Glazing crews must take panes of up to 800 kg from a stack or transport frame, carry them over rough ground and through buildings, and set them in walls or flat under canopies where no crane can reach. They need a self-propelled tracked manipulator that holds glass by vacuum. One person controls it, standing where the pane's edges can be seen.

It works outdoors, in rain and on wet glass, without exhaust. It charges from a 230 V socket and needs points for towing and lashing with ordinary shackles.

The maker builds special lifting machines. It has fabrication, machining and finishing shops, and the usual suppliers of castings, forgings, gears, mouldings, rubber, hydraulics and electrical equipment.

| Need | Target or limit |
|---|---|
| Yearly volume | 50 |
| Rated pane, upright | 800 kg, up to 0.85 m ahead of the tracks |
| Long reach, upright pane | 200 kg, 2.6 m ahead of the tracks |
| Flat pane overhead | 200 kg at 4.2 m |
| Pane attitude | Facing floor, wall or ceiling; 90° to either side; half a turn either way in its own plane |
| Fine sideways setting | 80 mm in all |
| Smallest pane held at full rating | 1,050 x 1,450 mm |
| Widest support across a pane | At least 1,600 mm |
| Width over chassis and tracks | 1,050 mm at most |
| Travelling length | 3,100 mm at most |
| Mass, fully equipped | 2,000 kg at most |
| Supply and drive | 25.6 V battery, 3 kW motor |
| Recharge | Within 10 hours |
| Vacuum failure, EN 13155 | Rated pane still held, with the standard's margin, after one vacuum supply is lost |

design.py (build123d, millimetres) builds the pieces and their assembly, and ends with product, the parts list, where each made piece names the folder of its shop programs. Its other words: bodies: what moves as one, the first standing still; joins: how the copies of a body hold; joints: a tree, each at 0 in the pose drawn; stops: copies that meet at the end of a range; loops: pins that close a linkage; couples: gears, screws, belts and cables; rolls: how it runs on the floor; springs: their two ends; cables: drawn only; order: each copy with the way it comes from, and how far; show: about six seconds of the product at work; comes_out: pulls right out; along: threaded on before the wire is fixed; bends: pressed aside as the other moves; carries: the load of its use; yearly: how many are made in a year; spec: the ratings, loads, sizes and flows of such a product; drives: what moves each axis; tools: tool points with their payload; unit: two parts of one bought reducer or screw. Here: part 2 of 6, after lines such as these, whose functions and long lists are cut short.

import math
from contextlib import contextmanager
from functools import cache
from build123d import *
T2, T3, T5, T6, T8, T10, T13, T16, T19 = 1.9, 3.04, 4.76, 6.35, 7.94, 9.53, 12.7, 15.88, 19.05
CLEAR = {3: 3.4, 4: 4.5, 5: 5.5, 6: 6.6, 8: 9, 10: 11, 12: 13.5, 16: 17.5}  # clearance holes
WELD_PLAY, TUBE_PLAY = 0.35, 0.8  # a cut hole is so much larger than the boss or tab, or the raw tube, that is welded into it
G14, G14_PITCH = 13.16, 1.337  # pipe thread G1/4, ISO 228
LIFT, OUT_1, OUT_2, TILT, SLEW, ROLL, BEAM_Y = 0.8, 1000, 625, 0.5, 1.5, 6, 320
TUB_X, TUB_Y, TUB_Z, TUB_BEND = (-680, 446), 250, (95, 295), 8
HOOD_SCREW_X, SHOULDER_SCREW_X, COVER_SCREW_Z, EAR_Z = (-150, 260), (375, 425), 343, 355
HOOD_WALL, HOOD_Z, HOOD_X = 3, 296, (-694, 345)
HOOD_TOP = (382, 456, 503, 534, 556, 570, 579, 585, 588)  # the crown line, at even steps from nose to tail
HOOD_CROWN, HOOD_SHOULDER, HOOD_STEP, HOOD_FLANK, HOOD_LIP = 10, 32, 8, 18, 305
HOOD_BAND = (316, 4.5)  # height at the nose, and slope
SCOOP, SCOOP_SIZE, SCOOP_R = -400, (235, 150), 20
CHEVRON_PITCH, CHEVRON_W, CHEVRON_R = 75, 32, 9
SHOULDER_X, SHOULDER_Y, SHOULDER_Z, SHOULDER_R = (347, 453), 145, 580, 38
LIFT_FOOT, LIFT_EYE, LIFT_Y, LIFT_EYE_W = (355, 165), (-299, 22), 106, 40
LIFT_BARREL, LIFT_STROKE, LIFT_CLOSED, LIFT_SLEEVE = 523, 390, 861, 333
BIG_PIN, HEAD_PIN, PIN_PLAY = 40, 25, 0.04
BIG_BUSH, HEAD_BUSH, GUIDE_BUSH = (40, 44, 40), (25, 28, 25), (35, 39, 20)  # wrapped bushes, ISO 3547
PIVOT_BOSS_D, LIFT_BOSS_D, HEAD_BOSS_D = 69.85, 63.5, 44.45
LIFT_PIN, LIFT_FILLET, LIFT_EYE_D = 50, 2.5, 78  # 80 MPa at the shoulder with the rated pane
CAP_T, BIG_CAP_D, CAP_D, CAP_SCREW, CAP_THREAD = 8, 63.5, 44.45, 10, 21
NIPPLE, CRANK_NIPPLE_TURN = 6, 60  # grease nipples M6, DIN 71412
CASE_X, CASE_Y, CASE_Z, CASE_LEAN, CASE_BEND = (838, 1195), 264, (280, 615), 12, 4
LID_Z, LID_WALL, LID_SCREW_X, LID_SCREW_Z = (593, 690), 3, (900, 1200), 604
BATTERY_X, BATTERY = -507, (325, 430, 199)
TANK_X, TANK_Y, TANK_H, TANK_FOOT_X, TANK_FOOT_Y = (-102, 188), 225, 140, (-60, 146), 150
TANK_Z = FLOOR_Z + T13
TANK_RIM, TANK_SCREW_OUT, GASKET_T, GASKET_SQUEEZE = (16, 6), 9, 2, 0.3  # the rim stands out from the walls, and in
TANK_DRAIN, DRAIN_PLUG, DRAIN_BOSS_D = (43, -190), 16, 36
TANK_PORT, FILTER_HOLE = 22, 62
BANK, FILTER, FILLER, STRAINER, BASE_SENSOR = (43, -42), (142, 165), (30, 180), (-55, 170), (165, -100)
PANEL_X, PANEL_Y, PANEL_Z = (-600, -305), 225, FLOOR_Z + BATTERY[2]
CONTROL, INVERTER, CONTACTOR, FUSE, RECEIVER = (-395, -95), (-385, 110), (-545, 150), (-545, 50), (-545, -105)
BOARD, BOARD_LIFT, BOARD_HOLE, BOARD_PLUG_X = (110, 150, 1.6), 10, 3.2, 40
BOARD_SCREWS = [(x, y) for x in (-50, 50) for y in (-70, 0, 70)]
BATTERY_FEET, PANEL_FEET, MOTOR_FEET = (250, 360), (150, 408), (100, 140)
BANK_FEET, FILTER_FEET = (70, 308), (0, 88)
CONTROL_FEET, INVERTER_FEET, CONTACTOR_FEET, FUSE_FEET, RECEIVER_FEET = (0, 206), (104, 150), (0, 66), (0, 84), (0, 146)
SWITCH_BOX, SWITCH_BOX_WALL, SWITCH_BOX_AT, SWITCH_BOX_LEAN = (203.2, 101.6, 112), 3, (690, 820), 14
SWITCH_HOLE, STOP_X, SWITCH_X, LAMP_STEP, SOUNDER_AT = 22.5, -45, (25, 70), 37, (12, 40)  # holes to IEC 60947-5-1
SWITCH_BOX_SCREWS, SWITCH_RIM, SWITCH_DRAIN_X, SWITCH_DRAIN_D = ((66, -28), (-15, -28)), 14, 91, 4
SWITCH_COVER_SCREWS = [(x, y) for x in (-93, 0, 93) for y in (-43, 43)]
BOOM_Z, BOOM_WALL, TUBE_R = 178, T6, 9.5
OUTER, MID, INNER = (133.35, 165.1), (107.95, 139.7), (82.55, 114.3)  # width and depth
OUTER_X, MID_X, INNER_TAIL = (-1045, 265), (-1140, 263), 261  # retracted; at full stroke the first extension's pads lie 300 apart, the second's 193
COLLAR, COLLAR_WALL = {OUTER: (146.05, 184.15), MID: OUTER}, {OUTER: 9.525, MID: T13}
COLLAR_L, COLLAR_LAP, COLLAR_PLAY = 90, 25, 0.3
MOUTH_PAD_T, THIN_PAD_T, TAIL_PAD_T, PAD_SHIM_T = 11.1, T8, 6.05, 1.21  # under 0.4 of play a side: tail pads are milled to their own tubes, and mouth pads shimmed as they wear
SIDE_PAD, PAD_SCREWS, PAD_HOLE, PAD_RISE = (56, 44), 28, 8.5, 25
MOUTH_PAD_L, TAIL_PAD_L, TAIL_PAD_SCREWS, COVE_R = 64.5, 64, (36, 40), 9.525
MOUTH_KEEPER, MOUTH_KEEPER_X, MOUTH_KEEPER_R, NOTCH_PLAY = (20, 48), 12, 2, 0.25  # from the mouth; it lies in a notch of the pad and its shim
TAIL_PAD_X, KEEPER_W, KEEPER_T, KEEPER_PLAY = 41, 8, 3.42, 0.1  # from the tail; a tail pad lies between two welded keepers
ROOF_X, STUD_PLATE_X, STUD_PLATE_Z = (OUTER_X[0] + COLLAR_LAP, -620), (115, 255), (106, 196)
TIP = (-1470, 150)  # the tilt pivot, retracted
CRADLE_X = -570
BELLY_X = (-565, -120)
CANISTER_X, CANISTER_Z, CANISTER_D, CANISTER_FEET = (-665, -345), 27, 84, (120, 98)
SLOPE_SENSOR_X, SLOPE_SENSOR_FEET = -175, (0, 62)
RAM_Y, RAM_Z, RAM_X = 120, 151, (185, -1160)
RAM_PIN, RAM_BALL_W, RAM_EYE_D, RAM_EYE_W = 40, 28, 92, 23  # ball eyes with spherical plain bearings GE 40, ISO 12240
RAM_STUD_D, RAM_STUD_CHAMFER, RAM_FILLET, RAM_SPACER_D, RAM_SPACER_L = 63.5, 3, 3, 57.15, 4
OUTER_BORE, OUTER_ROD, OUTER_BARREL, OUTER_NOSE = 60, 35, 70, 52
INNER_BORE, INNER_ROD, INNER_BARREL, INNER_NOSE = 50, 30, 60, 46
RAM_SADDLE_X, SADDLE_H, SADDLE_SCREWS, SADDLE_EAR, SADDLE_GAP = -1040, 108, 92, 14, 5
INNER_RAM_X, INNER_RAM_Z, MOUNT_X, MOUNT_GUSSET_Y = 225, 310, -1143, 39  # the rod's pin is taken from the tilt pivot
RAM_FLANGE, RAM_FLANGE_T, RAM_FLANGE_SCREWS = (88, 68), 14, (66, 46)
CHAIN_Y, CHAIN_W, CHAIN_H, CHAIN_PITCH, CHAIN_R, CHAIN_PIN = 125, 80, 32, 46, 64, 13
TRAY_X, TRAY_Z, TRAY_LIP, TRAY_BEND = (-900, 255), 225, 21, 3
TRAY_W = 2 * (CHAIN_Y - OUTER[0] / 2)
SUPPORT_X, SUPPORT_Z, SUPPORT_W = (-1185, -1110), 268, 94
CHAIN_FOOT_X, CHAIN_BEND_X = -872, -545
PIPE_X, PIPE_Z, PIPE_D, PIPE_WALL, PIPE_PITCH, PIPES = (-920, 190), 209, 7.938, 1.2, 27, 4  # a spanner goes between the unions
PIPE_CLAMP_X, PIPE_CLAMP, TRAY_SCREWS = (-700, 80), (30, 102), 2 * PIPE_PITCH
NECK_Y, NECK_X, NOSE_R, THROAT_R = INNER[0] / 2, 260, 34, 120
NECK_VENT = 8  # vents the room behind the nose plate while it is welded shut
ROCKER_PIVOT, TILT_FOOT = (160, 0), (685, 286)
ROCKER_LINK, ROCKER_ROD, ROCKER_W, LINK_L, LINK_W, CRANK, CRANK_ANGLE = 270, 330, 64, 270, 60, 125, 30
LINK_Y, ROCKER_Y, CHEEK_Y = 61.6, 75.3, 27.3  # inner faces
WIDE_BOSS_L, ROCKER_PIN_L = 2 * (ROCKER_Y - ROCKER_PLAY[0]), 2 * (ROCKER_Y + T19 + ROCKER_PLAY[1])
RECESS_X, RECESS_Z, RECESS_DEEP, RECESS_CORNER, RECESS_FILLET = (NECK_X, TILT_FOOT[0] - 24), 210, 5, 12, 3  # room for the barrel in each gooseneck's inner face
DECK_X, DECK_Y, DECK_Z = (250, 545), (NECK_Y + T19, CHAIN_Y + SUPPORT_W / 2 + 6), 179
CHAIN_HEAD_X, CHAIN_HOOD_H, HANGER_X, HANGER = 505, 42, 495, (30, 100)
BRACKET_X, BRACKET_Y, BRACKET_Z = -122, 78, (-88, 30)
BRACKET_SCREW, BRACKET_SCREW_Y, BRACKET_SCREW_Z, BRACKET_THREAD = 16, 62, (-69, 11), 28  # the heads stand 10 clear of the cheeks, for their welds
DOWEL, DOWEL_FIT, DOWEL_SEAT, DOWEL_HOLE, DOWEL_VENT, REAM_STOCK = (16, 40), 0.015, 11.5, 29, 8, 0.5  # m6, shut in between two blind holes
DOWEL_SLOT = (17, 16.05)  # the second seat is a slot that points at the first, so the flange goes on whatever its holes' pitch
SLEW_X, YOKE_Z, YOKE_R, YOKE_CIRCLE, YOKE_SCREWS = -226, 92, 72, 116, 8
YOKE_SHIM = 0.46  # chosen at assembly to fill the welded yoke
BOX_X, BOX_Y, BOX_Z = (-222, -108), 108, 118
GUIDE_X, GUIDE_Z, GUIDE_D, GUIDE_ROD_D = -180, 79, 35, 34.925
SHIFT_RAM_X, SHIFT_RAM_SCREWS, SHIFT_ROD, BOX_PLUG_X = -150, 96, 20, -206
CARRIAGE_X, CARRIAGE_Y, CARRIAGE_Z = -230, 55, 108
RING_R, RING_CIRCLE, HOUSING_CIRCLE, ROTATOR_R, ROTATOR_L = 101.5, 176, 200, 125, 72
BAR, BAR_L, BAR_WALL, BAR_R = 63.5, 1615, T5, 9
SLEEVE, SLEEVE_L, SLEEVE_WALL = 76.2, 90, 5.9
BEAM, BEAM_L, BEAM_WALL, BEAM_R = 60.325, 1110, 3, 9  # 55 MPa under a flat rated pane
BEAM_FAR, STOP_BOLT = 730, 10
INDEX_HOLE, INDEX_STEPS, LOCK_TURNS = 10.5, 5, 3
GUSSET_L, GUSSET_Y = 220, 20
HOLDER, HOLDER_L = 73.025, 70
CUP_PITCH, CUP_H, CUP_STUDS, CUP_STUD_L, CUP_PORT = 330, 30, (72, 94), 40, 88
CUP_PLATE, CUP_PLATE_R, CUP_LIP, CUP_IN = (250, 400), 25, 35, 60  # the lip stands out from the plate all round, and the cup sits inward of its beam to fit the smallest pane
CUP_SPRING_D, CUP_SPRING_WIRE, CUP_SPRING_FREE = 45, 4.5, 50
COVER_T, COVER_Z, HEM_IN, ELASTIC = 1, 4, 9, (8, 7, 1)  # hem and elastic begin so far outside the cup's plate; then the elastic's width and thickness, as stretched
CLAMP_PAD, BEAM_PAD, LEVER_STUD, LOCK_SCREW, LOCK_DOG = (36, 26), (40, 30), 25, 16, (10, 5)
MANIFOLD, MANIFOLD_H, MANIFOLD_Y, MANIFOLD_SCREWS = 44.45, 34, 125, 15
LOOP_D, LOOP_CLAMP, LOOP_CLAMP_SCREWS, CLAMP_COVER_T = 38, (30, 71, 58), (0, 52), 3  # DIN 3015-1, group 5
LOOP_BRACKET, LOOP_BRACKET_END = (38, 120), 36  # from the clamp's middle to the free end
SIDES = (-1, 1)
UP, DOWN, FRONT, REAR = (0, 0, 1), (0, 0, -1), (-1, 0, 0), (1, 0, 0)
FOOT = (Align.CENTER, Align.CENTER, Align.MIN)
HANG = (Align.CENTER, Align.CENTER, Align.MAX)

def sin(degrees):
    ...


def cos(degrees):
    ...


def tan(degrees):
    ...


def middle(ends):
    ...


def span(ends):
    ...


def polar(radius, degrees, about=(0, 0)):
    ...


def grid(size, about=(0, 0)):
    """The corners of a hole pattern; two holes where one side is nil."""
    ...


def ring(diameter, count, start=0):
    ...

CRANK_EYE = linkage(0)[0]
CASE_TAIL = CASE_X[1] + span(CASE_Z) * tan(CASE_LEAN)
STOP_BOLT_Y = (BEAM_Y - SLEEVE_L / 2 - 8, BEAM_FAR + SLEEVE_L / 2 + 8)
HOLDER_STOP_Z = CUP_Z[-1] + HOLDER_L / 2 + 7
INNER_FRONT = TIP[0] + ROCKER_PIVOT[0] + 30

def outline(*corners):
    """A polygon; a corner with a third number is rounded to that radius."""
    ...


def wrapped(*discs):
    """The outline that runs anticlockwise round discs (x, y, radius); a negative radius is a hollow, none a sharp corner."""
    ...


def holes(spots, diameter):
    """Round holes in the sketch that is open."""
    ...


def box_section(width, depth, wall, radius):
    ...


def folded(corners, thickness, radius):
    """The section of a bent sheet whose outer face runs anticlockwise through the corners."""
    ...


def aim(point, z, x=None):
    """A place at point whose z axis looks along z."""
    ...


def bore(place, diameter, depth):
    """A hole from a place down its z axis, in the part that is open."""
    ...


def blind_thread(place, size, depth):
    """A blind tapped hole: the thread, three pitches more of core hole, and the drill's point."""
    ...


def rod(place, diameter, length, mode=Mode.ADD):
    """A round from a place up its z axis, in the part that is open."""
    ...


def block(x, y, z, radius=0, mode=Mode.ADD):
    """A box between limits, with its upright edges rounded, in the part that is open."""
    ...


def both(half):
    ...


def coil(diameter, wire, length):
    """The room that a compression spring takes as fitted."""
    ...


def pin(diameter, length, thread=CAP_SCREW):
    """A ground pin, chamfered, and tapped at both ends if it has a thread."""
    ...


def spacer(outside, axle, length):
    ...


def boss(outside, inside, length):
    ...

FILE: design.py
def lid_body(inset):
    """The lid's outer shape, or what lies that far inside it."""
    x, y, skirt, knee = (CASE_X[0] - 10, CASE_TAIL + 12), CASE_Y + LID_WALL + 0.8, CASE_Z[1], LID_Z[1] - 24
    with BuildPart() as body:
        for z, step in ((LID_Z[0] - inset, 0), (skirt, 0.8), (knee - inset / 2, 6), (LID_Z[1] - inset, 28 - inset / 2)):
            with BuildSketch(Plane.XY.offset(z)):
                with Locations((middle(x), 0)):
                    RectangleRounded(span(x) - 2 * (step + inset), 2 * (y - step - inset), 9 - inset)
        loft(ruled=True)
        for z, size in ((LID_Z[1] - 1, (90, 220)), (LID_Z[1] + 12, (74, 204))):  # the handle's boss
            with BuildSketch(Plane.XY.offset(z - inset)):
                with Locations((x[0] + 95, 0)):
                    RectangleRounded(size[0] - 1.2 * inset, size[1] - 1.2 * inset, 14 - inset)
        loft(ruled=True)
    return body.part


def make_case_lid():
    with BuildPart() as lid:
        add(lid_body(0))
        add(lid_body(LID_WALL), mode=Mode.SUBTRACT)
        for x in LID_SCREW_X:
            for s in SIDES:
                bore(aim((x, s * (CASE_Y + 10), LID_SCREW_Z), (0, s, 0)), CLEAR[5], 15)
    return lid.part


# ======== Hood and shoulder covers ========
@cache
def hood_crown(rise):
    """All that lies under the hood's crowned top, raised by so much."""
    step, wide = span(HOOD_X) / (len(HOOD_TOP) - 1), TUB_Y + 30
    tops = (2 * HOOD_TOP[0] - HOOD_TOP[1] - 30, *HOOD_TOP, HOOD_TOP[-1] + 1)
    with BuildPart() as under:
        for k, top in enumerate(tops):
            slope = (tops[min(k + 1, len(tops) - 1)] - tops[max(k - 1, 0)]) / (2 * step)
            top += rise * math.hypot(1, slope)
            with BuildSketch(Plane.YZ.offset(HOOD_X[0] + (k - 1) * step)):
                with BuildLine():
                    ThreePointArc((-wide, top - HOOD_CROWN), (0, top), (wide, top - HOOD_CROWN))
                    Polyline((wide, top - HOOD_CROWN), (wide, 200), (-wide, 200), (-wide, top - HOOD_CROWN))
                make_face()
        loft()
    return under.part


def hood_wall(out, radius, draft, level, below, above, inset):
    """A drafted prism on the hood's plan, which on that level stands so far outside the tub."""
    grow = below * tan(draft) - inset / cos(draft)
    nose, tail, side = -out - grow, span(HOOD_X) + 160, TUB_Y + out + grow
    with BuildPart() as prism:
        with BuildSketch(level.offset(-below)):
            add(outline((nose, -side, radius + grow), (tail, -side), (tail, side), (nose, side, radius + grow)))
        extrude(amount=below + above, taper=draft)
    return prism.part


def hood_level(z, slope=0):
    """A plane through the front of the tub, rising rearward."""
    return Plane((HOOD_X[0] + HOOD_WALL, 0, z), (cos(slope), 0, sin(slope)), (-sin(slope), 0, cos(slope)))


def hood_panel(plan, x, rise, radius, inset):
    """A panel on that plan, with a round edge, which stands so far above the crown."""
    with BuildPart() as panel:
        with BuildSketch(Plane.XY.offset(HOOD_TOP[0] - 20)):
            with Locations((x, 0)):
                add(plan)
        extrude(amount=span((HOOD_TOP[0], HOOD_TOP[-1])) + 50)
        add(hood_crown(rise - inset), mode=Mode.INTERSECT)
        fillet([edge for top in panel.faces().filter_by(GeomType.BSPLINE) for edge in top.edges()], radius - inset)
    return panel.part


def hood_step(out, level, inset):
    """A step round the hood's wall, which slopes back into it from that level."""
    with BuildPart() as step:
        add(hood_wall(out, 52, 2, hood_level(EAR_Z), 80, 120, inset))
        add(hood_wall(out + 1, 52, HOOD_FLANK, level, 140, 52, inset), mode=Mode.INTERSECT)
    return step.part


def hood_body(inset):
    """The hood's outer shape, or what lies that far inside it."""
    with BuildPart() as body:
        add(hood_wall(HOOD_WALL - HOOD_STEP, 45, 3, hood_level(EAR_Z), 80, 260, inset))
        add(hood_crown(-inset), mode=Mode.INTERSECT)
        fillet(body.faces().sort_by(Axis.Z)[-1].edges().filter_by(lambda e: e.center().X < HOOD_X[1]), HOOD_SHOULDER - inset)
        add(hood_step(HOOD_WALL, hood_level(*HOOD_BAND), inset))  # the wedge along each side
        add(hood_step(HOOD_WALL + 5, hood_level(HOOD_LIP), inset))
    return body.part


def hood_scoop(inset):
    """Two oval steps and three chevrons on the hood's nose."""
    panels = []
    for grow, rise in ((8, 4), (-33, 11)):
        with BuildSketch() as oval:
            Ellipse(*(v + grow - inset for v in SCOOP_SIZE))
        panels.append(hood_panel(oval.sketch, SCOOP, rise, SCOOP_R, inset))
    with BuildSketch() as chevron:
        with BuildLine(mode=Mode.PRIVATE) as bow:
            ThreePointArc((38, -52), (0, 0), (38, 52))
        SlotArc(bow.edge(), CHEVRON_W - 2 * inset)
    return panels + [hood_panel(chevron.sketch, SCOOP + CHEVRON_PITCH * k, 13.5, CHEVRON_R, inset) for k in (-1, 0, 1)]


def make_hood():
    with BuildPart() as hood:
        add(hood_body(0))
        block((HOOD_X[0] - 20, HOOD_X[1]), both(TUB_Y + 20), (HOOD_Z, 620), mode=Mode.INTERSECT)
        for x in HOOD_SCREW_X:
            rod(aim((x, -TUB_Y - 10, COVER_SCREW_Z), (0, 1, 0)), CLEAR[6], 2 * TUB_Y + 20, Mode.SUBTRACT)
        add(hood_scoop(0))
        add([hood_body(HOOD_WALL), *hood_scoop(HOOD_WALL)], mode=Mode.SUBTRACT)
    return hood.part


SHOULDER_FOLD = [(TUB_Y + T2, HOOD_Z), (TUB_Y + T2, SHOULDER_Z), (SHOULDER_Y, SHOULDER_Z)]


def make_shoulder_cover():
    with BuildPart() as cover:
        with BuildSketch(Plane.YZ):
            add(folded(SHOULDER_FOLD, T2, SHOULDER_R))
        extrude(amount=span(SHOULDER_X) / 2, both=True)
        for x in SHOULDER_SCREW_X:
            bore(aim((x - middle(SHOULDER_X), TUB_Y + T2, COVER_SCREW_Z), (0, 1, 0)), CLEAR[6], T2)
    return cover.part


# ======== Switch box; z points away from the column ========
STOP_SEAT, *LAMP_SEATS = (aim((STOP_X, SWITCH_BOX[1] / 2, SWITCH_BOX[2] / 2 + k * LAMP_STEP), (0, 1, 0)) for k in (0, -1, 1))
SOUNDER_SEAT = aim((SWITCH_BOX[0] / 2, *SOUNDER_AT), REAR)


def make_switch_box():
    length, high, deep = SWITCH_BOX
    with BuildPart() as box:
        extrude(box_section(length, high, SWITCH_BOX_WALL, 7), amount=deep)
        for seat in (STOP_SEAT, *LAMP_SEATS, SOUNDER_SEAT):
            bore(seat, SWITCH_HOLE, SWITCH_BOX_WALL)
        bore(aim((STOP_X, -high / 2, deep / 2), (0, -1, 0)), 16.5, SWITCH_BOX_WALL)
        bore(aim((SWITCH_DRAIN_X, -high / 2, deep / 2), (0, -1, 0)), SWITCH_DRAIN_D, SWITCH_BOX_WALL)  # at its lowest edge
    return box.part


def switch_box_plate(thickness, screws, screw_hole, switches=(), frame=False):
    with BuildPart() as plate:
        with BuildSketch():
            RectangleRounded(*SWITCH_BOX[:2], 7)
            holes(screws, screw_hole)
            for x in switches:
                holes([(x, 6)], SWITCH_HOLE)
            if frame:
                RectangleRounded(*(v - 2 * SWITCH_RIM for v in SWITCH_BOX[:2]), 5, mode=Mode.SUBTRACT)
        extrude(amount=thickness)
    return plate.part


def make_switch_box_back():
    return switch_box_plate(T3, SWITCH_BOX_SCREWS, CLEAR[6])


def make_switch_box_rim():  # welded tight all round, as the gasket's seat
    return switch_box_plate(T6, SWITCH_COVER_SCREWS, 5, frame=True)


def make_switch_box_gasket():
    return switch_box_plate(GASKET_T, SWITCH_COVER_SCREWS, CLEAR[5], frame=True)


def make_switch_box_cover():
    return switch_box_plate(T3, SWITCH_COVER_SCREWS, CLEAR[5], SWITCH_X)


# ======== Oil tank and electrics ========
TANK_FOLD = [(TANK_X[0], TANK_Z + TANK_H), (TANK_X[0], TANK_Z), (TANK_X[1], TANK_Z), (TANK_X[1], TANK_Z + TANK_H)]
TANK_SCREW_SPAN = (span(TANK_X) + 2 * TANK_SCREW_OUT, 2 * (TANK_Y + TANK_SCREW_OUT))
TANK_SCREWS = [(middle(TANK_X) + TANK_SCREW_SPAN[0] * (i / 3 - 0.5), TANK_SCREW_SPAN[1] * (j / 4 - 0.5)) for i in range(4) for j in range(5) if i in (0, 3) or j in (0, 4)]
PANEL_UNITS = ((CONTROL_FEET, CONTROL), (INVERTER_FEET, INVERTER), (CONTACTOR_FEET, CONTACTOR), (FUSE_FEET, FUSE), (RECEIVER_FEET, RECEIVER))
PANEL_SCREWS = grid(PANEL_FEET, (BATTERY_X, 0))


def make_tank_shell():
    with BuildPart() as shell:
        with BuildSketch(Plane.XZ):
            add(folded(TANK_FOLD, T3, CASE_BEND))
        extrude(amount=TANK_Y - T3, both=True)
        bore(Pos(*TANK_DRAIN, TANK_Z + T3), DRAIN_PLUG + 4, T3)
    return shell.part


def make_tank_end():
    with BuildPart() as end:
        with BuildSketch(Plane.XZ):
            add(outline(TANK_FOLD[0], *((*c, CASE_BEND + T3) for c in TANK_FOLD[1:3]), TANK_FOLD[3]))
        extrude(amount=T3 / 2, both=True)
    return end.part


def tank_plan(grow):
    """The tank's outline from above, so much larger all round."""
    with BuildSketch() as plan:
        with Locations((middle(TANK_X), 0)):
            RectangleRounded(span(TANK_X) + 2 * grow, 2 * (TANK_Y + grow), 6)
    return plan.sketch


def tank_frame(screw_hole, thickness):
    with BuildPart() as frame:
        with BuildSketch():
            add(tank_plan(TANK_RIM[0]))
            add(tank_plan(-TANK_RIM[1]), mode=Mode.SUBTRACT)
            holes(TANK_SCREWS, screw_hole)
        extrude(amount=thickness)
    return frame.part


def make_tank_rim():
    """Its threads lie outside the walls, and the open tank is washed out before the lid goes on."""
    return tank_frame(6, T10)


def make_tank_gasket():
    return tank_frame(CLEAR[6], GASKET_T)


def make_tank_lid():
    with BuildPart() as lid:
        with BuildSketch():
            add(tank_plan(TANK_RIM[0]))
            holes(TANK_SCREWS, CLEAR[6])
            holes(grid(BANK_FEET, BANK) + grid(FILTER_FEET, FILTER), 8)
            holes(grid(SLOPE_SENSOR_FEET, BASE_SENSOR), 5)
            holes([FILLER, STRAINER], TANK_PORT)
            holes([FILTER], FILTER_HOLE)
        extrude(amount=-T10)
    return lid.part


def make_drain_boss():
    with BuildPart() as part:
        Cylinder(DRAIN_BOSS_D / 2, T10, align=HANG)
        Hole(DRAIN_PLUG / 2)
    return part.part


def make_tank_foot():
    with BuildPart() as foot:
        with BuildSketch():
            RectangleRounded(40, 2 * TANK_FOOT_Y + 60, 4)
            holes(grid((0, 2 * TANK_FOOT_Y)), 8)
        extrude(amount=T13)
    return foot.part


def make_electrics_panel():
    with BuildPart() as panel:
        with BuildSketch():
            with Locations((middle(PANEL_X), 0)):
                RectangleRounded(span(PANEL_X), 2 * PANEL_Y, 10)
            holes(PANEL_SCREWS, CLEAR[6])
            holes([p for feet, spot in PANEL_UNITS for p in grid(feet, spot)], 5)
        extrude(amount=T10)
    return panel.part


def make_control_board():
    with BuildPart() as board:
        with BuildSketch():
            Rectangle(*BOARD[:2])
            holes(BOARD_SCREWS, BOARD_HOLE)
        extrude(amount=BOARD[2])
    return board.part


# ======== Boom sections, retracted, about the boom pivot ========
def flange_seats(x, size):
    """Bottom and top of a section of that size at x: places with z outward and x along the boom."""
    return [aim((x, 0, BOOM_Z + s * size[1] / 2), (0, 0, s), REAR) for s in SIDES]


def side_seats(x, size):
    return [aim((x, s * size[0] / 2, BOOM_Z + PAD_RISE), (0, s, 0), REAR) for s in SIDES]


def pad_screws(seats, pattern=(PAD_SCREWS, 0)):
    return [seat * Pos(x, y, 0) for seat in seats for x, y in grid(pattern)]


def tail_seats(tail, size):
    return flange_seats(tail - TAIL_PAD_X, size), side_seats(tail - TAIL_PAD_X, size)


def tail_screws(tail, size):
    flanges, sides = tail_seats(tail, size)
    return pad_screws(flanges, TAIL_PAD_SCREWS) + pad_screws(sides)


def keeper_screws(x, size):
    return pad_screws(flange_seats(x, size), (0, PAD_SCREWS))


def mouth(ends):
    return ends[0] + COLLAR_LAP - COLLAR_L


def boom_tube(size, ends):
    return Plane((ends[0], 0, BOOM_Z), (0, 1, 0), (1, 0, 0)) * box_section(*size, BOOM_WALL, TUBE_R)


MOUTH_PAD_X = (COLLAR_L - COLLAR_LAP) / 2  # from the mouth


def make_outer_tube():
    with BuildPart() as tube:
        extrude(boom_tube(OUTER, OUTER_X), amount=span(OUTER_X))
    return tube.part


def make_mid_tube():
    with BuildPart() as tube:
        extrude(boom_tube(MID, MID_X), amount=span(MID_X))
        for seat in tail_screws(MID_X[1], MID):
            bore(seat, 4, BOOM_WALL)
    return tube.part


def make_inner_tube():
    with BuildPart() as tube:
        extrude(boom_tube(INNER, (INNER_FRONT, INNER_TAIL)), amount=INNER_TAIL - INNER_FRONT)
        for seat in tail_screws(INNER_TAIL, INNER):
            bore(seat, 4, BOOM_WALL)
    return tube.part


def collar(size):
    """It starts at the mouth, x = 0."""
    with BuildPart() as part:
        extrude(Plane((0, 0, BOOM_Z), (0, 1, 0), (1, 0, 0)) * box_section(*COLLAR[size], COLLAR_WALL[size], TUBE_R + COLLAR_WALL[size]), amount=COLLAR_L)
        with BuildSketch(Plane((COLLAR_L, 0, BOOM_Z), (0, 1, 0), (1, 0, 0))):  # the socket for the section's end
            RectangleRounded(*(v + 2 * COLLAR_PLAY for v in size), TUBE_R + COLLAR_PLAY)
        extrude(amount=-COLLAR_LAP, mode=Mode.SUBTRACT)
        for seat in pad_screws(side_seats(MOUTH_PAD_X, COLLAR[size])):
            bore(seat, 8, COLLAR_WALL[size])
        for seat in keeper_screws(MOUTH_KEEPER_X, COLLAR[size]):
            bore(seat, CLEAR[8], COLLAR_WALL[size])
    return part.part


def make_outer_collar():
    return collar(OUTER)


def make_mid_collar():
    return collar(MID)


def pad_blank(size, base, high=None):
    """A wear pad that lies on a section's face, z = 0. One that is higher than its base is coved round both corners, and so bears on the side walls."""
    with BuildPart() as pad:
        block(both(size[0] / 2), both(size[1] / 2), (base - (high or base), base))
        with BuildSketch(Plane.YZ):
            RectangleRounded(size[1] + 2 * (COVE_R - TUBE_R), 3 * COVE_R, COVE_R, align=(Align.CENTER, Align.MAX))
        extrude(amount=size[0], both=True, mode=Mode.SUBTRACT)
    return pad.part


def keeper_notch():
    """About the middle of a mouth pad: the room for its keeper, open toward the mouth."""
    with BuildSketch() as sketch:
        with Locations((-MOUTH_PAD_X, 0)):
            RectangleRounded(2 * (MOUTH_KEEPER_X + NOTCH_PLAY) + MOUTH_KEEPER[0], MOUTH_KEEPER[1] + 2 * NOTCH_PLAY, MOUTH_KEEPER_R)
    return sketch.sketch


def mouth_pad(width):
    """Its drag goes into its keeper as the boom runs out, and into the end of the section in the collar as it runs in."""
    with BuildPart() as pad:
        add(pad_blank((MOUTH_PAD_L, width), MOUTH_PAD_T, T16))
        extrude(keeper_notch(), amount=MOUTH_PAD_T, mode=Mode.SUBTRACT)
    return pad.part


def make_outer_mouth_pad():
    return mouth_pad(MID[0])


def make_middle_mouth_pad():
    return mouth_pad(INNER[0])


def make_mouth_pad_keeper():
    """Two bolts clamp it to the inside of the collar. It stays below a worn pad, and comes out to change it."""
    with BuildPart() as keeper:
        with BuildSketch():
            RectangleRounded(*MOUTH_KEEPER, MOUTH_KEEPER_R)
            holes(grid((0, PAD_SCREWS)), 8)
        extrude(amount=T10)
    return keeper.part


def side_mouth_pad(thick):
    """It hangs on the tips of two bolts that stand in through the collar."""
    with BuildPart() as pad:
        add(pad_blank(SIDE_PAD, thick))
        for x, y in grid((PAD_SCREWS, 0)):
            bore(Pos(x, y, thick), PAD_HOLE, thick)
    return pad.part


def make_side_mouth_pad():
    return side_mouth_pad(MOUTH_PAD_T)


def make_thin_side_pad():  # in the outer collar
    return side_mouth_pad(THIN_PAD_T)


def pad_shim(width):
    """It slides in from the mouth between a pad and the collar, while the pad's keeper is out."""
    with BuildPart() as shim:
        with BuildSketch():
            RectangleRounded(MOUTH_PAD_L, width, 2)
            add(keeper_notch(), mode=Mode.SUBTRACT)
        extrude(amount=PAD_SHIM_T)
    return shim.part


def make_outer_pad_shim():
    return pad_shim(MID[0])


def make_middle_pad_shim():
    return pad_shim(INNER[0])


def make_side_pad_shim():
    """It slides in from the mouth between a pad and the collar, while the pad's two bolts are out."""
    with BuildPart() as shim:
        with BuildSketch():
            RectangleRounded(*SIDE_PAD, 2)
            holes(grid((PAD_SCREWS, 0)), PAD_HOLE)
        extrude(amount=PAD_SHIM_T)
    return shim.part


TAIL_SCREW_SINK = 2  # so much of a pad may wear away


def tail_pad(size, screws, high=None):
    with BuildPart() as pad:
        add(pad_blank(size, TAIL_PAD_T, high))
        with Locations(*((x, y, TAIL_PAD_T) for x, y in grid(screws))):
            CounterSinkHole(CLEAR[4] / 2, 1.12 * 4 + TAIL_SCREW_SINK, counter_sink_angle=90)
    return pad.part


def make_middle_tail_pad():
    return tail_pad((TAIL_PAD_L, MID[0]), TAIL_PAD_SCREWS, T13)


def make_inner_tail_pad():
    return tail_pad((TAIL_PAD_L, INNER[0]), TAIL_PAD_SCREWS, T13)


def make_side_tail_pad():
    return tail_pad(SIDE_PAD, (PAD_SCREWS, 0))


def pad_keeper(length):
    """It takes a tail pad's drag, up to 17 kN, so that the pad's screws only hold it down. It stays below a worn pad."""
    with BuildPart() as keeper:
        with BuildSketch():
            Rectangle(KEEPER_W, length)
        extrude(amount=KEEPER_T)
    return keeper.part


def make_middle_pad_keeper():
    return pad_keeper(MID[0] - 2 * TUBE_R)


def make_inner_pad_keeper():
    return pad_keeper(INNER[0] - 2 * TUBE_R)


def make_side_pad_keeper():
    return pad_keeper(SIDE_PAD[1])

def make_roof_plate():  # backs the outer section where the tail pad bears at full stroke
    with BuildPart() as plate:
        with BuildSketch():
            with Locations((middle(ROOF_X), 0)):
                Rectangle(span(ROOF_X), OUTER[0] - 2 * TUBE_R)
        extrude(amount=T8)
    return plate.part


def make_stud_plate():  # spreads the cylinder stud's moment over the side wall
    with BuildPart() as plate:
        with BuildSketch(Plane.XZ):
            with Locations((middle(STUD_PLATE_X), middle(STUD_PLATE_Z))):
                RectangleRounded(span(STUD_PLATE_X), span(STUD_PLATE_Z), 10)
            holes([(RAM_X[0], RAM_Z)], RAM_STUD_D + WELD_PLAY)
        extrude(amount=-T16)
    return plate.part


def make_cradle_plate():
    with BuildPart() as plate:
        with BuildSketch(Plane.XZ):
            add(wrapped((0, 0, 42), (-8, 100, 5), (-68, 172, 10), (CRADLE_X + 10, 172, 10), (CRADLE_X + 10, 108, 10), (LIFT_EYE[0] - 12, LIFT_EYE[1] + 8, 58)))
            holes([(0, 0)], BIG_PIN)
            holes([LIFT_EYE], LIFT_BOSS_D + WELD_PLAY)
        extrude(amount=T13 / 2, both=True)
    return plate.part


CANISTER_SCREWS = grid(CANISTER_FEET, (CANISTER_X[1] - 130, 0))
BELLY_Z = BOOM_Z - OUTER[1] / 2 - T10


def make_belly_plate():
    with BuildPart() as plate:
        with BuildSketch():
            with Locations((middle(BELLY_X), 0)):
                Rectangle(span(BELLY_X), OUTER[0])
            holes(CANISTER_SCREWS + grid(SLOPE_SENSOR_FEET, (SLOPE_SENSOR_X, 0)), 5)
        extrude(amount=T10)
    return plate.part


EAR_LEAN, EAR_L = 25, 66
TAIL_FOLD = [polar(EAR_L, 90 - EAR_LEAN, (0, BOOM_Z + OUTER[1] / 2 + 10)), (0, BOOM_Z + OUTER[1] / 2 + 10), (0, BOOM_Z - OUTER[1] / 2)]


def make_tail_plate():
    """It shuts the outer section, and its bent ear lifts the boom alone, not the machine."""
    ear = aim((TAIL_FOLD[1][0], 0, TAIL_FOLD[1][1]), (cos(EAR_LEAN), 0, -sin(EAR_LEAN)), (0, 1, 0))
    with BuildPart() as plate:
        with BuildSketch(Plane.XZ):
            add(folded(TAIL_FOLD, T6, TUB_BEND))
        extrude(amount=OUTER[0] / 2, both=True)
        with BuildSketch(Plane(ear)):
            with Locations((0, 6)):
                Rectangle(2 * OUTER[0], EAR_L, align=(Align.CENTER, Align.MIN))
            add(wrapped((OUTER[0] / 2 - 20, 6), (0, EAR_L - 29, 28), (20 - OUTER[0] / 2, 6)), mode=Mode.SUBTRACT)
            with Locations((0, EAR_L - 27)):
                Circle(15)
        extrude(amount=T6, mode=Mode.SUBTRACT)
        bore(aim((T6, 0, BOOM_Z), (1, 0, 0)), 20, T6)  # vent
    return plate.part


def channel(width, lip):
    return [(-width / 2, lip), (-width / 2, 0), (width / 2, 0), (width / 2, lip)]


TRAY_FOLD, CHAIN_HOOD_FOLD = channel(TRAY_W, TRAY_LIP), channel(SUPPORT_W, CHAIN_HOOD_H)
SUPPORT_FOLD = [polar(40, -25, (SUPPORT_X[1], 0)), (SUPPORT_X[1], 0), (SUPPORT_X[0], 0), polar(30, 205, (SUPPORT_X[0], 0))]


def trough(fold, length):
    with BuildPart() as part:
        with BuildSketch(Plane.YZ):
            add(folded(fold, T3, TRAY_BEND))
        extrude(amount=length)
    return part.part


def make_chain_tray():
    with BuildPart() as tray:
        add(trough(TRAY_FOLD, span(TRAY_X)))
        for x, y in grid((0, TRAY_SCREWS), (CHAIN_FOOT_X - TRAY_X[0], 0)):
            bore(Pos(x, y, T3), CLEAR[5], T3)
    return tray.part


def make_nut_plate():  # under the tray, for a pipe clamp or the chain's bracket
    with BuildPart() as plate:
        with BuildSketch():
            RectangleRounded(*PIPE_CLAMP, 3)
            holes(grid((0, TRAY_SCREWS)), 5)
        extrude(amount=-T6)
    return plate.part


def make_chain_support():
    """A short skid on the middle collar, bent down at both ends. At any extension it stays ahead of the chain's foot and loop."""
    with BuildPart() as skid:
        with BuildSketch(Plane.XZ):
            add(folded(SUPPORT_FOLD, T3, TRAY_BEND))
        extrude(amount=CHAIN_W / 2 + 4, both=True)
    return skid.part


def make_chain_hood():
    return trough(CHAIN_HOOD_FOLD, span(DECK_X) - 12)


MOUNT_TOP = INNER_RAM_Z + RAM_FLANGE[1] / 2


def make_cylinder_bracket():
    """It straddles the middle collar. The second cylinder drops into its jaw, and its wings carry the chain supports."""
    side, wing, tip, jaw = COLLAR[MID][0] / 2, SUPPORT_Z - T3, CHAIN_Y + CHAIN_W / 2, RAM_FLANGE[0] / 2 + 4
    half = [(side + 10, wing - 60), (tip, wing - 14, 4), (tip, wing), (CHAIN_Y - SUPPORT_W / 2, wing), (jaw, INNER_RAM_Z, 20), (jaw, MOUNT_TOP, 6)]
    with BuildPart() as plate:
        with BuildSketch(Plane.YZ):
            add(outline(*half, *((-y, *rest) for y, *rest in half[::-1])))
            with Locations((0, BOOM_Z)):
                RectangleRounded(2 * side + TUBE_PLAY, COLLAR[MID][1], TUBE_R + COLLAR_WALL[MID], mode=Mode.SUBTRACT)
            with Locations((0, INNER_RAM_Z + 30)):
                SlotCenterToCenter(60, INNER_NOSE + 2, rotation=90, mode=Mode.SUBTRACT)
            holes(grid(RAM_FLANGE_SCREWS, (0, INNER_RAM_Z)), 10)
        extrude(amount=T19)
    return plate.part


def make_bracket_gusset():
    toe, roof = mouth(MID_X) + 6, BOOM_Z + COLLAR[MID][1] / 2
    with BuildPart() as gusset:
        with BuildSketch(Plane.XZ):
            add(outline((toe, roof), (MOUNT_X, roof), (MOUNT_X, MOUNT_TOP - 8), (MOUNT_X - 8, MOUNT_TOP - 8), (toe, roof + 8)))
        extrude(amount=T10 / 2, both=True)
    return gusset.part


def make_pipe():
    with BuildPart() as pipe:
        Cylinder(PIPE_D / 2, span(PIPE_X), align=FOOT)
        Hole(PIPE_D / 2 - PIPE_WALL)
    return pipe.part


RAM_SHOULDER_Y = RAM_Y - RAM_BALL_W / 2 - RAM_SPACER_L
RAM_STUD_L, RAM_STUD_BASE = RAM_SPACER_L + RAM_BALL_W - 0.5, RAM_SHOULDER_Y - OUTER[0] / 2


def make_ram_stud():
    """Its fillet sees 131 MPa when dry pads draw the charted pane in, and 280 MPa at the relief valve."""
    with BuildPart() as stud:
        rod(Pos(), RAM_STUD_D, RAM_STUD_BASE)
        chamfer(stud.edges().group_by(Axis.Z)[-1], RAM_STUD_CHAMFER)
        rod(Pos(0, 0, RAM_STUD_BASE), RAM_PIN - PIN_PLAY, RAM_STUD_L)  # the cap clamps the eye's ball on the spacer
        fillet(stud.edges().filter_by(GeomType.CIRCLE).group_by(SortBy.RADIUS)[0].sort_by(Axis.Z)[0], RAM_FILLET)
        chamfer(stud.edges().group_by(Axis.Z)[-1], 1)
        blind_thread(Pos(0, 0, RAM_STUD_BASE + RAM_STUD_L), CAP_SCREW, CAP_THREAD)
    return stud.part


def make_ram_spacer():
    """Its bore is chamfered on top to clear the stud's fillet, and the ball lies against z = 0."""
    with BuildPart() as part:
        add(spacer(RAM_SPACER_D, RAM_PIN, RAM_SPACER_L))
        chamfer(part.edges().group_by(Axis.Z)[-1].sort_by(SortBy.RADIUS)[0], RAM_FILLET)
    return part.part


SADDLE_SEATS = [aim((0, 0, s * SADDLE_SCREWS / 2), (0, 1, 0)) for s in SIDES]
SADDLE_THREAD = 18


def make_ram_saddle():
    """With its cap it rings the first cylinder's gland without touching it, whatever the welding and the pads' wear.
    The cylinder hangs on its ball eyes alone and bears 47 kN so; the ring only catches it if it bows. It parts on y = 0."""
    with BuildPart() as saddle:
        with BuildSketch(Plane.YZ):
            Rectangle(RAM_Y - COLLAR[OUTER][0] / 2, SADDLE_H, align=(Align.MAX, Align.CENTER))
            holes([(0, 0)], OUTER_NOSE + 2 * SADDLE_GAP)
        extrude(amount=T16 / 2, both=True)
        for seat in SADDLE_SEATS:
            blind_thread(seat, 8, SADDLE_THREAD)
    return saddle.part


def make_saddle_cap():
    with BuildPart() as part:
        with BuildSketch(Plane.YZ):
            Circle(OUTER_NOSE / 2 + SADDLE_GAP + 10)
            Rectangle(2 * SADDLE_EAR, SADDLE_H)
            holes([(0, 0)], OUTER_NOSE + 2 * SADDLE_GAP)
            split(bisect_by=Plane.YZ)
        extrude(amount=T16 / 2, both=True)
        for seat in SADDLE_SEATS:
            rod(seat, CLEAR[8], SADDLE_EAR, Mode.SUBTRACT)
    return part.part


# ======== Boom tip and tilt linkage, about the tilt pivot ========
INNER_RAM_PIN = (INNER_RAM_X, INNER_RAM_Z - TIP[1])


def gooseneck_blank():  # throat and root are deep enough for S355, with 220 MPa at most under the rated pane
    with BuildPart() as plate:
        with BuildSketch(Plane.XZ):
            add(wrapped((0, 0, NOSE_R), (NECK_X, -NOSE_R), (NECK_X + THROAT_R, 118, -THROAT_R), (*TILT_FOOT, 36), (380, 132, 190), (85, 140, -70)))
            holes([(0, 0), TILT_FOOT, INNER_RAM_PIN], HEAD_PIN)
            holes([ROCKER_PIVOT], HEAD_BOSS_D + WELD_PLAY)
        extrude(amount=T19 / 2, both=True)
    return plate.part


def make_gooseneck():
    """The right one. Its arm is milled thinner on the inside, where the tilt cylinder's barrel swings."""
    with BuildPart() as recess:
        with BuildSketch(Plane.XZ.offset(T19 / 2 - RECESS_DEEP)):
            with Locations((middle(RECESS_X), TILT_FOOT[1])):
                RectangleRounded(span(RECESS_X), 2 * (TILT_FOOT[1] - RECESS_Z), RECESS_CORNER)
        extrude(amount=T19)
        fillet(recess.edges().group_by(Axis.Y)[-1], RECESS_FILLET)
    with BuildPart() as plate:
        add(gooseneck_blank())
        add(recess.part, mode=Mode.SUBTRACT)
    return plate.part


def make_left_gooseneck():
    with BuildPart() as plate:
        mirror(make_gooseneck(), Plane.XZ)
    return plate.part


def make_nose_plate():  # shuts the inner section, and keeps it square when the pane is slewed
    with BuildPart() as plate:
        with BuildSketch(Plane.YZ):
            RectangleRounded(*INNER, TUBE_R)
        extrude(amount=-T6)
    return plate.part


def make_neck_diaphragm():  # keeps the inner section square where the goosenecks end
    with BuildPart() as plate:
        with BuildSketch(Plane.YZ):
            RectangleRounded(*(v - 2 * BOOM_WALL - WELD_PLAY for v in INNER), TUBE_R - BOOM_WALL)
            holes([(0, 0)], NECK_VENT)
        extrude(amount=-T6)
    return plate.part


def make_chain_deck():
    """One for each chain, welded to the gooseneck's side at the front and to a hanger at the rear."""
    with BuildPart() as deck:
        with BuildSketch():
            add(outline((DECK_X[0], DECK_Y[0]), (DECK_X[1], DECK_Y[0]), (DECK_X[1], DECK_Y[1], 6), (DECK_X[0], DECK_Y[1], 6)))
            holes(grid((0, TRAY_SCREWS), (CHAIN_HEAD_X, CHAIN_Y)), CLEAR[5])
        extrude(amount=T6 / 2, both=True)
    return deck.part


def make_deck_hanger():
    with BuildPart() as hanger:
        with BuildSketch(Plane.XZ):
            Rectangle(*HANGER, align=(Align.CENTER, Align.MIN))
        extrude(amount=T10 / 2, both=True)
    return hanger.part


def make_wide_boss():
    return boss(HEAD_BOSS_D, HEAD_BUSH[1], WIDE_BOSS_L)


CRANK_NIPPLE = Rot(0, 0, 180 + CRANK_NIPPLE_TURN) * aim((HEAD_BOSS_D / 2, 0, 0), REAR)


def make_crank_boss():
    with BuildPart() as part:
        add(boss(HEAD_BOSS_D, HEAD_BUSH[1], 2 * LINK_Y - 1))
        bore(CRANK_NIPPLE, NIPPLE, HEAD_BOSS_D / 2)
    return part.part


def make_tilt_boss():
    return boss(HEAD_BOSS_D, HEAD_BUSH[1], 2 * NECK_Y - 1)


def make_neck_pin():
    return pin(HEAD_PIN - PIN_PLAY, 2 * (NECK_Y + T19))


def make_crank_pin():
    return pin(HEAD_PIN - PIN_PLAY, 2 * (LINK_Y + T13))


def make_rocker_pin():
    return pin(HEAD_PIN - PIN_PLAY, ROCKER_PIN_L)


def make_rocker():
    """The rated pane stresses it to 230 MPa at most, at the edge of a hole."""
    with BuildPart() as plate:
        with BuildSketch(Plane.XZ):
            with Locations((ROCKER_ROD / 2, 0)):
                SlotCenterToCenter(ROCKER_ROD, ROCKER_W)
            holes([(0, 0), (ROCKER_LINK, 0), (ROCKER_ROD, 0)], HEAD_PIN)
        extrude(amount=T19 / 2, both=True)
    return plate.part


def make_link_plate():
    with BuildPart() as plate:
        with BuildSketch(Plane.XZ):
            add(wrapped((0, 0, LINK_W / 2 + 3), (LINK_L, 0, LINK_W / 2 - 1)))
            holes([(0, 0)], HEAD_BOSS_D + WELD_PLAY)
            holes([(LINK_L, 0)], HEAD_PIN)
        extrude(amount=T13 / 2, both=True)
    return plate.part


def make_link_web():
    with BuildPart() as web:
        with BuildSketch():
            Rectangle(130, 2 * LINK_Y, align=(Align.MIN, Align.CENTER))
        extrude(amount=T6 / 2, both=True)
    return web.part


def make_bracket_cheek():
    with BuildPart() as cheek:
        with BuildSketch(Plane.XZ):
            add(wrapped((0, 0, 36), (*CRANK_EYE, 31.5), (BRACKET_X, BRACKET_Z[1]), (BRACKET_X, BRACKET_Z[0] + 2), (BRACKET_X + 35, BRACKET_Z[0] + 24, 20)))
            holes([(0, 0), CRANK_EYE], HEAD_BOSS_D + WELD_PLAY)
        extrude(amount=T13 / 2, both=True)
    return cheek.part


BRACKET_SCREWS = [(s * BRACKET_SCREW_Y, z) for s in SIDES for z in BRACKET_SCREW_Z]
BRACKET_DOWELS = [(s * BRACKET_SCREW_Y, middle(BRACKET_SCREW_Z)) for s in SIDES]  # alone they would take a slewed pane's twist at 190 MPa
DOWEL_SEATS = [aim((-T16, y, z), FRONT, (0, 1, 0)) for y, z in BRACKET_DOWELS]


def make_bracket_face():
    with BuildPart() as plate:
        with BuildSketch(Plane.YZ):
            with Locations((0, middle(BRACKET_Z))):
                RectangleRounded(2 * BRACKET_Y + 4, span(BRACKET_Z), 6)
            holes(BRACKET_SCREWS, CLEAR[BRACKET_SCREW])
            holes(BRACKET_DOWELS, DOWEL_VENT)  # to knock the dowels out
        extrude(amount=-T16)
        drilled = DOWEL[0] - REAM_STOCK
        bore(DOWEL_SEATS[0], DOWEL[0], DOWEL_SEAT)
        with BuildSketch(Plane(DOWEL_SEATS[1])):
            SlotOverall(*DOWEL_SLOT)
        extrude(amount=-DOWEL_SEAT, mode=Mode.SUBTRACT)
        for seat in DOWEL_SEATS:
            with Locations(seat * Pos(0, 0, -DOWEL_SEAT)):
                Cone(0, drilled / 2, drilled / 2 / tan(59), align=HANG, mode=Mode.SUBTRACT)
    return plate.part


# ======== Yoke, shift box and carriage, about the slew axis ========
def make_yoke_arm():
    with BuildPart() as arm:
        with BuildSketch():
            add(wrapped((0, 0, YOKE_R), (BOX_X[1], YOKE_R), (BOX_X[1], -YOKE_R)))
            holes(ring(YOKE_CIRCLE, YOKE_SCREWS), CLEAR[12])
        extrude(amount=T16 / 2, both=True)
    return arm.part


def make_yoke_shim():
    with BuildPart() as shim:
        with BuildSketch():
            Circle(YOKE_R - 1)
            holes(ring(YOKE_CIRCLE, YOKE_SCREWS), CLEAR[12])
        extrude(amount=YOKE_SHIM / 2, both=True)
    return shim.part


def make_box_back():
    with BuildPart() as plate:
        with BuildSketch(Plane.YZ):
            Rectangle(2 * BOX_Y, 2 * BOX_Z - 2 * T6 - 4)
        extrude(amount=-T13)
    return plate.part


def make_box_end():
    with BuildPart() as plate:
        with BuildSketch(Plane.XZ):
            with Locations((middle(BOX_X) + 2, 0)):
                RectangleRounded(span(BOX_X) + 4, 2 * BOX_Z + 4, 8)
            holes(grid((0, 2 * GUIDE_Z), (GUIDE_X, 0)), GUIDE_D)
            holes([(SHIFT_RAM_X, 0)], SHIFT_ROD + 4)
            holes(grid((0, SHIFT_RAM_SCREWS), (SHIFT_RAM_X, 0)), 10)
            holes([(BOX_PLUG_X, 0)], 8)  # for oiling the slide; a screw plugs it
        extrude(amount=T13 / 2, both=True)
    return plate.part


def make_box_roof():
    with BuildPart() as plate:
        with BuildSketch():
            with Locations((middle(BOX_X), 0)):
                Rectangle(span(BOX_X) - 4, 2 * BOX_Y)
        extrude(amount=T6 / 2, both=True)
    return plate.part


def make_guide_rod():
    return pin(GUIDE_ROD_D, 2 * (BOX_Y + T13))


def make_carriage_web():
    with BuildPart() as web:
        with BuildSketch(Plane.XZ):
            add(wrapped((CARRIAGE_X, 8 - CARRIAGE_Z), (GUIDE_X, -GUIDE_Z, 29), (SHIFT_RAM_X, 0, 23), (GUIDE_X, GUIDE_Z, 29), (CARRIAGE_X, CARRIAGE_Z - 8)))
            holes(grid((0, 2 * GUIDE_Z), (GUIDE_X, 0)), GUIDE_BUSH[1])
            holes([(SHIFT_RAM_X, 0)], 16)
        extrude(amount=T19 / 2, both=True)
    return web.part


def make_carriage_plate():
    with BuildPart() as plate:
        with BuildSketch(Plane.YZ):
            RectangleRounded(2 * CARRIAGE_Z, 2 * CARRIAGE_Z + 4, 45)
        extrude(amount=-T16)
        with Locations(*(aim((0, y, z), (1, 0, 0)) for y, z in ring(RING_CIRCLE, 6, 30))):
            CounterSinkHole(CLEAR[12] / 2, 1.12 * 12, counter_sink_angle=90)
    return plate.part


# ======== Cup frame ========
def make_hub_plate():
    with BuildPart() as plate:
        with BuildSketch(Plane.YZ):
            Circle(HOUSING_CIRCLE / 2 + 20)
            holes(ring(HOUSING_CIRCLE, 6, 30), CLEAR[12])
        extrude(amount=-T13)
    return plate.part


MANIFOLD_HOLES = [(s * MANIFOLD_SCREWS, s * MANIFOLD_SCREWS) for s in SIDES]


def make_crossbar():
    with BuildPart() as bar:
        extrude(Plane.XZ * box_section(BAR, BAR, BAR_WALL, BAR_R), amount=BAR_L / 2, both=True)
        for s in SIDES:
            for y in STOP_BOLT_Y:
                bore(Pos(0, s * y, BAR / 2), CLEAR[STOP_BOLT], BAR)
            for y, z in MANIFOLD_HOLES:
                bore(aim((-BAR / 2, s * MANIFOLD_Y + y, z), (-1, 0, 0)), 5, BAR_WALL)
            for k in range(INDEX_STEPS + 1):  # the dog of the beam's lever stands in one of these
                bore(aim((BAR / 2, s * (BEAM_Y + (BEAM_FAR - BEAM_Y) * k / INDEX_STEPS), 0), REAR), INDEX_HOLE, BAR_WALL)
    return bar.part


def sleeve(size, length, radius, screw):
    """A length of square tube along z, drilled on its +x side for the clamp screw."""
    with BuildPart() as part:
        extrude(box_section(size, size, SLEEVE_WALL, radius + SLEEVE_WALL - 1), amount=length / 2, both=True)
        bore(aim((size / 2, 0, 0), (1, 0, 0)), CLEAR[screw], SLEEVE_WALL)
    return part.part


def make_beam_sleeve():
    return sleeve(SLEEVE, SLEEVE_L, BAR_R, LOCK_SCREW)


def make_holder_sleeve():
    return sleeve(HOLDER, HOLDER_L, BEAM_R, 10)


def screw_pad(size, screw):
    with BuildPart() as pad:
        with BuildSketch():
            RectangleRounded(*size, 4)
            holes([(0, 0)], screw)
        extrude(amount=T13)
    return pad.part


def make_clamp_pad():
    return screw_pad(CLAMP_PAD, 10)


def make_beam_pad():
    return screw_pad(BEAM_PAD, LOCK_SCREW)


def make_loop_bracket():  # one under the boom's nose and one behind the crossbar, each welded on by a long edge
    with BuildPart() as plate:
        with BuildSketch():
            with Locations((0, LOOP_BRACKET_END - LOOP_BRACKET[1] / 2)):
                RectangleRounded(*LOOP_BRACKET, 2)
            holes(grid(LOOP_CLAMP_SCREWS), 6)
        extrude(amount=-T8)
    return plate.part


def make_cup_beam():
    with BuildPart() as beam:
        extrude(box_section(BEAM, BEAM, BEAM_WALL, BEAM_R), amount=BEAM_L / 2, both=True)
        for s in SIDES:  # stop screws keep the cups' holders on
            bore(aim((0, BEAM / 2, s * HOLDER_STOP_Z), (0, 1, 0)), CLEAR[6], BEAM)
    return beam.part


def make_beam_gusset():
    """It stands on the beam's back, x = 0, and arches over the sleeve."""
    inside = (SLEEVE + TUBE_PLAY) / 2
    with BuildPart() as gusset:
        with BuildSketch(Plane.XZ):
            add(outline((0, -GUSSET_L / 2), (8, -GUSSET_L / 2), (SLEEVE + 12, -inside - 8, 22), (SLEEVE + 12, inside + 8, 22), (8, GUSSET_L / 2), (0, GUSSET_L / 2)))
            add(outline((0, -inside), (SLEEVE, -inside, 13), (SLEEVE, inside, 13), (0, inside)), mode=Mode.SUBTRACT)
        extrude(amount=T5 / 2, both=True)
    return gusset.part


def make_holder_plate():
    with BuildPart() as plate:
        with BuildSketch():
            RectangleRounded(CUP_STUDS[0] + 26, CUP_STUDS[1] + 26, 12)
            holes(grid(CUP_STUDS), 11)  # the cup rocks on its studs
            holes([(0, 0)], CUP_SPRING_D + 1)  # the spring's seat
        extrude(amount=T6)
    return plate.part


def make_cup_spring():
    return coil(CUP_SPRING_D, CUP_SPRING_WIRE, CUP_STUD_L)


def cup_body(*levels):
    """A solid on the cup's plan, which at each level (z, out) stands so far outside the plate's edge; +y looks inward from the beam."""
    with BuildPart() as body:
        for z, out in levels:
            with BuildSketch(Plane.XY.offset(z)):
                with Locations((0, CUP_IN)):
                    RectangleRounded(CUP_PLATE[0] + 2 * out, CUP_PLATE[1] + 2 * out, CUP_PLATE_R + out)
        loft(ruled=True)
    return body.part


def cup_band(ends, inner, outer):
    """A flat band round the cup."""
    with BuildPart() as band:
        add(cup_body(*((z, outer) for z in ends)))
        add(cup_body(*((z, inner) for z in ends)), mode=Mode.SUBTRACT)
    return band.part


def cover_body(inset):
    """The cover's outer shape, or what lies that far inside it; z = 0 is the back of the cup."""
    out = CUP_LIP + COVER_T - inset
    return cup_body((COVER_Z - inset, out + 1), (CUP_H + COVER_T - inset, out))


def make_cup_cover():
    with BuildPart() as cover:
        add(cover_body(0))
        add(cover_body(COVER_T), mode=Mode.SUBTRACT)
    return cover.part


def make_cover_hem():  # it reaches in behind the lip, and is drawn flat, without its gathers
    return cup_band((-COVER_T, 0), HEM_IN, CUP_LIP + COVER_T + 1)


def make_cover_elastic():  # it grips the back of the seal
    start, width, thick = ELASTIC
    return cup_band((0, thick), start, start + width)


MANIFOLD_PORTS = [aim((*polar(MANIFOLD / 2, a), MANIFOLD_H / 2 - 2), (cos(a), sin(a), 0), UP) for a in (0, 90, 180, 270)] + [Pos(0, 0, MANIFOLD_H)]
MANIFOLD_THREAD, MANIFOLD_CORE = 10, 11.8


def make_manifold():
    with BuildPart() as manifold:
        Box(MANIFOLD, MANIFOLD, MANIFOLD_H, align=FOOT)
        for port in MANIFOLD_PORTS:
            bore(port, G14, MANIFOLD_THREAD)
        for port in MANIFOLD_PORTS[:2]:
            bore(port, MANIFOLD_CORE, MANIFOLD)
        bore(MANIFOLD_PORTS[-1], MANIFOLD_CORE, MANIFOLD_H / 2 + 2)
        for x, y in MANIFOLD_HOLES:
            bore(Pos(x, y, MANIFOLD_H), CLEAR[5], MANIFOLD_H)
    return manifold.part


# ======== Bought: cylinders. The foot's pin lies along y at the origin, the rod points to +x ========
def on_x(x, z=0):
    return aim((x, 0, z), (1, 0, 0))


def eye(x, pin_d, outside, width, neck):
    """An eye with its bush at x, and a neck of that signed length."""
    with BuildPart() as part:
        rod(aim((x, -width / 2, 0), (0, 1, 0)), outside, width)
        block((x, x + neck), both(min(width, outside * 0.7) / 2 - 1), both(outside * 0.35))
        rod(aim((x, -width / 2, 0), (0, 1, 0)), pin_d + 0.02, width, Mode.SUBTRACT)
    return part.part


def barrel(tube, bore_d, rod_d, start, room, end, nose):
    """A tube from start to end with the piston's room inside."""
    with BuildPart() as part:
        rod(on_x(start), tube, room[1] + 8 - start)
        chamfer(part.edges().filter_by(GeomType.CIRCLE), 2)
        rod(on_x(room[1]), nose, end - room[1])
        rod(on_x(room[0]), bore_d, span(room), Mode.SUBTRACT)
        rod(on_x(room[1]), rod_d + 0.1, end - room[1], Mode.SUBTRACT)
    return part.part


def piston_rod(bore_d, rod_d, piston, end):
    with BuildPart() as part:
        rod(on_x(piston[0]), bore_d - 0.1, span(piston))
        rod(on_x(piston[0]), rod_d, end - piston[0])
    return part.part


LIFT_BORE, LIFT_ROD, LIFT_ROOM = 63, 35, (48, 48 + LIFT_STROKE + 30)


LIFT_NIPPLE = aim((LIFT_CLOSED, 0, LIFT_EYE_D / 2), UP)


def lift_eye(x, neck):
    """Its bore is chamfered to clear the trunnion's fillet."""
    with BuildPart() as part:
        add(eye(x, LIFT_PIN, LIFT_EYE_D, LIFT_EYE_W, neck))
        chamfer(part.edges().filter_by(GeomType.CIRCLE).group_by(SortBy.RADIUS)[0], LIFT_FILLET)
    return part.part


def make_lift_barrel():
    with BuildPart() as part:
        add(barrel(73, LIFT_BORE, LIFT_ROD, 36, LIFT_ROOM, LIFT_BARREL, 62))
        add(lift_eye(0, 38))
        block((70, 150), both(22), (33, 68), 4)  # holding valve with its pressure sensor
        rod(on_x(150, 42), 10, 290)
        block((430, 455), both(12), (33, 50))
    return part.part


def make_lift_rod():
    return piston_rod(LIFT_BORE, LIFT_ROD, (LIFT_ROOM[0], LIFT_ROOM[0] + 30), LIFT_CLOSED - LIFT_SLEEVE)
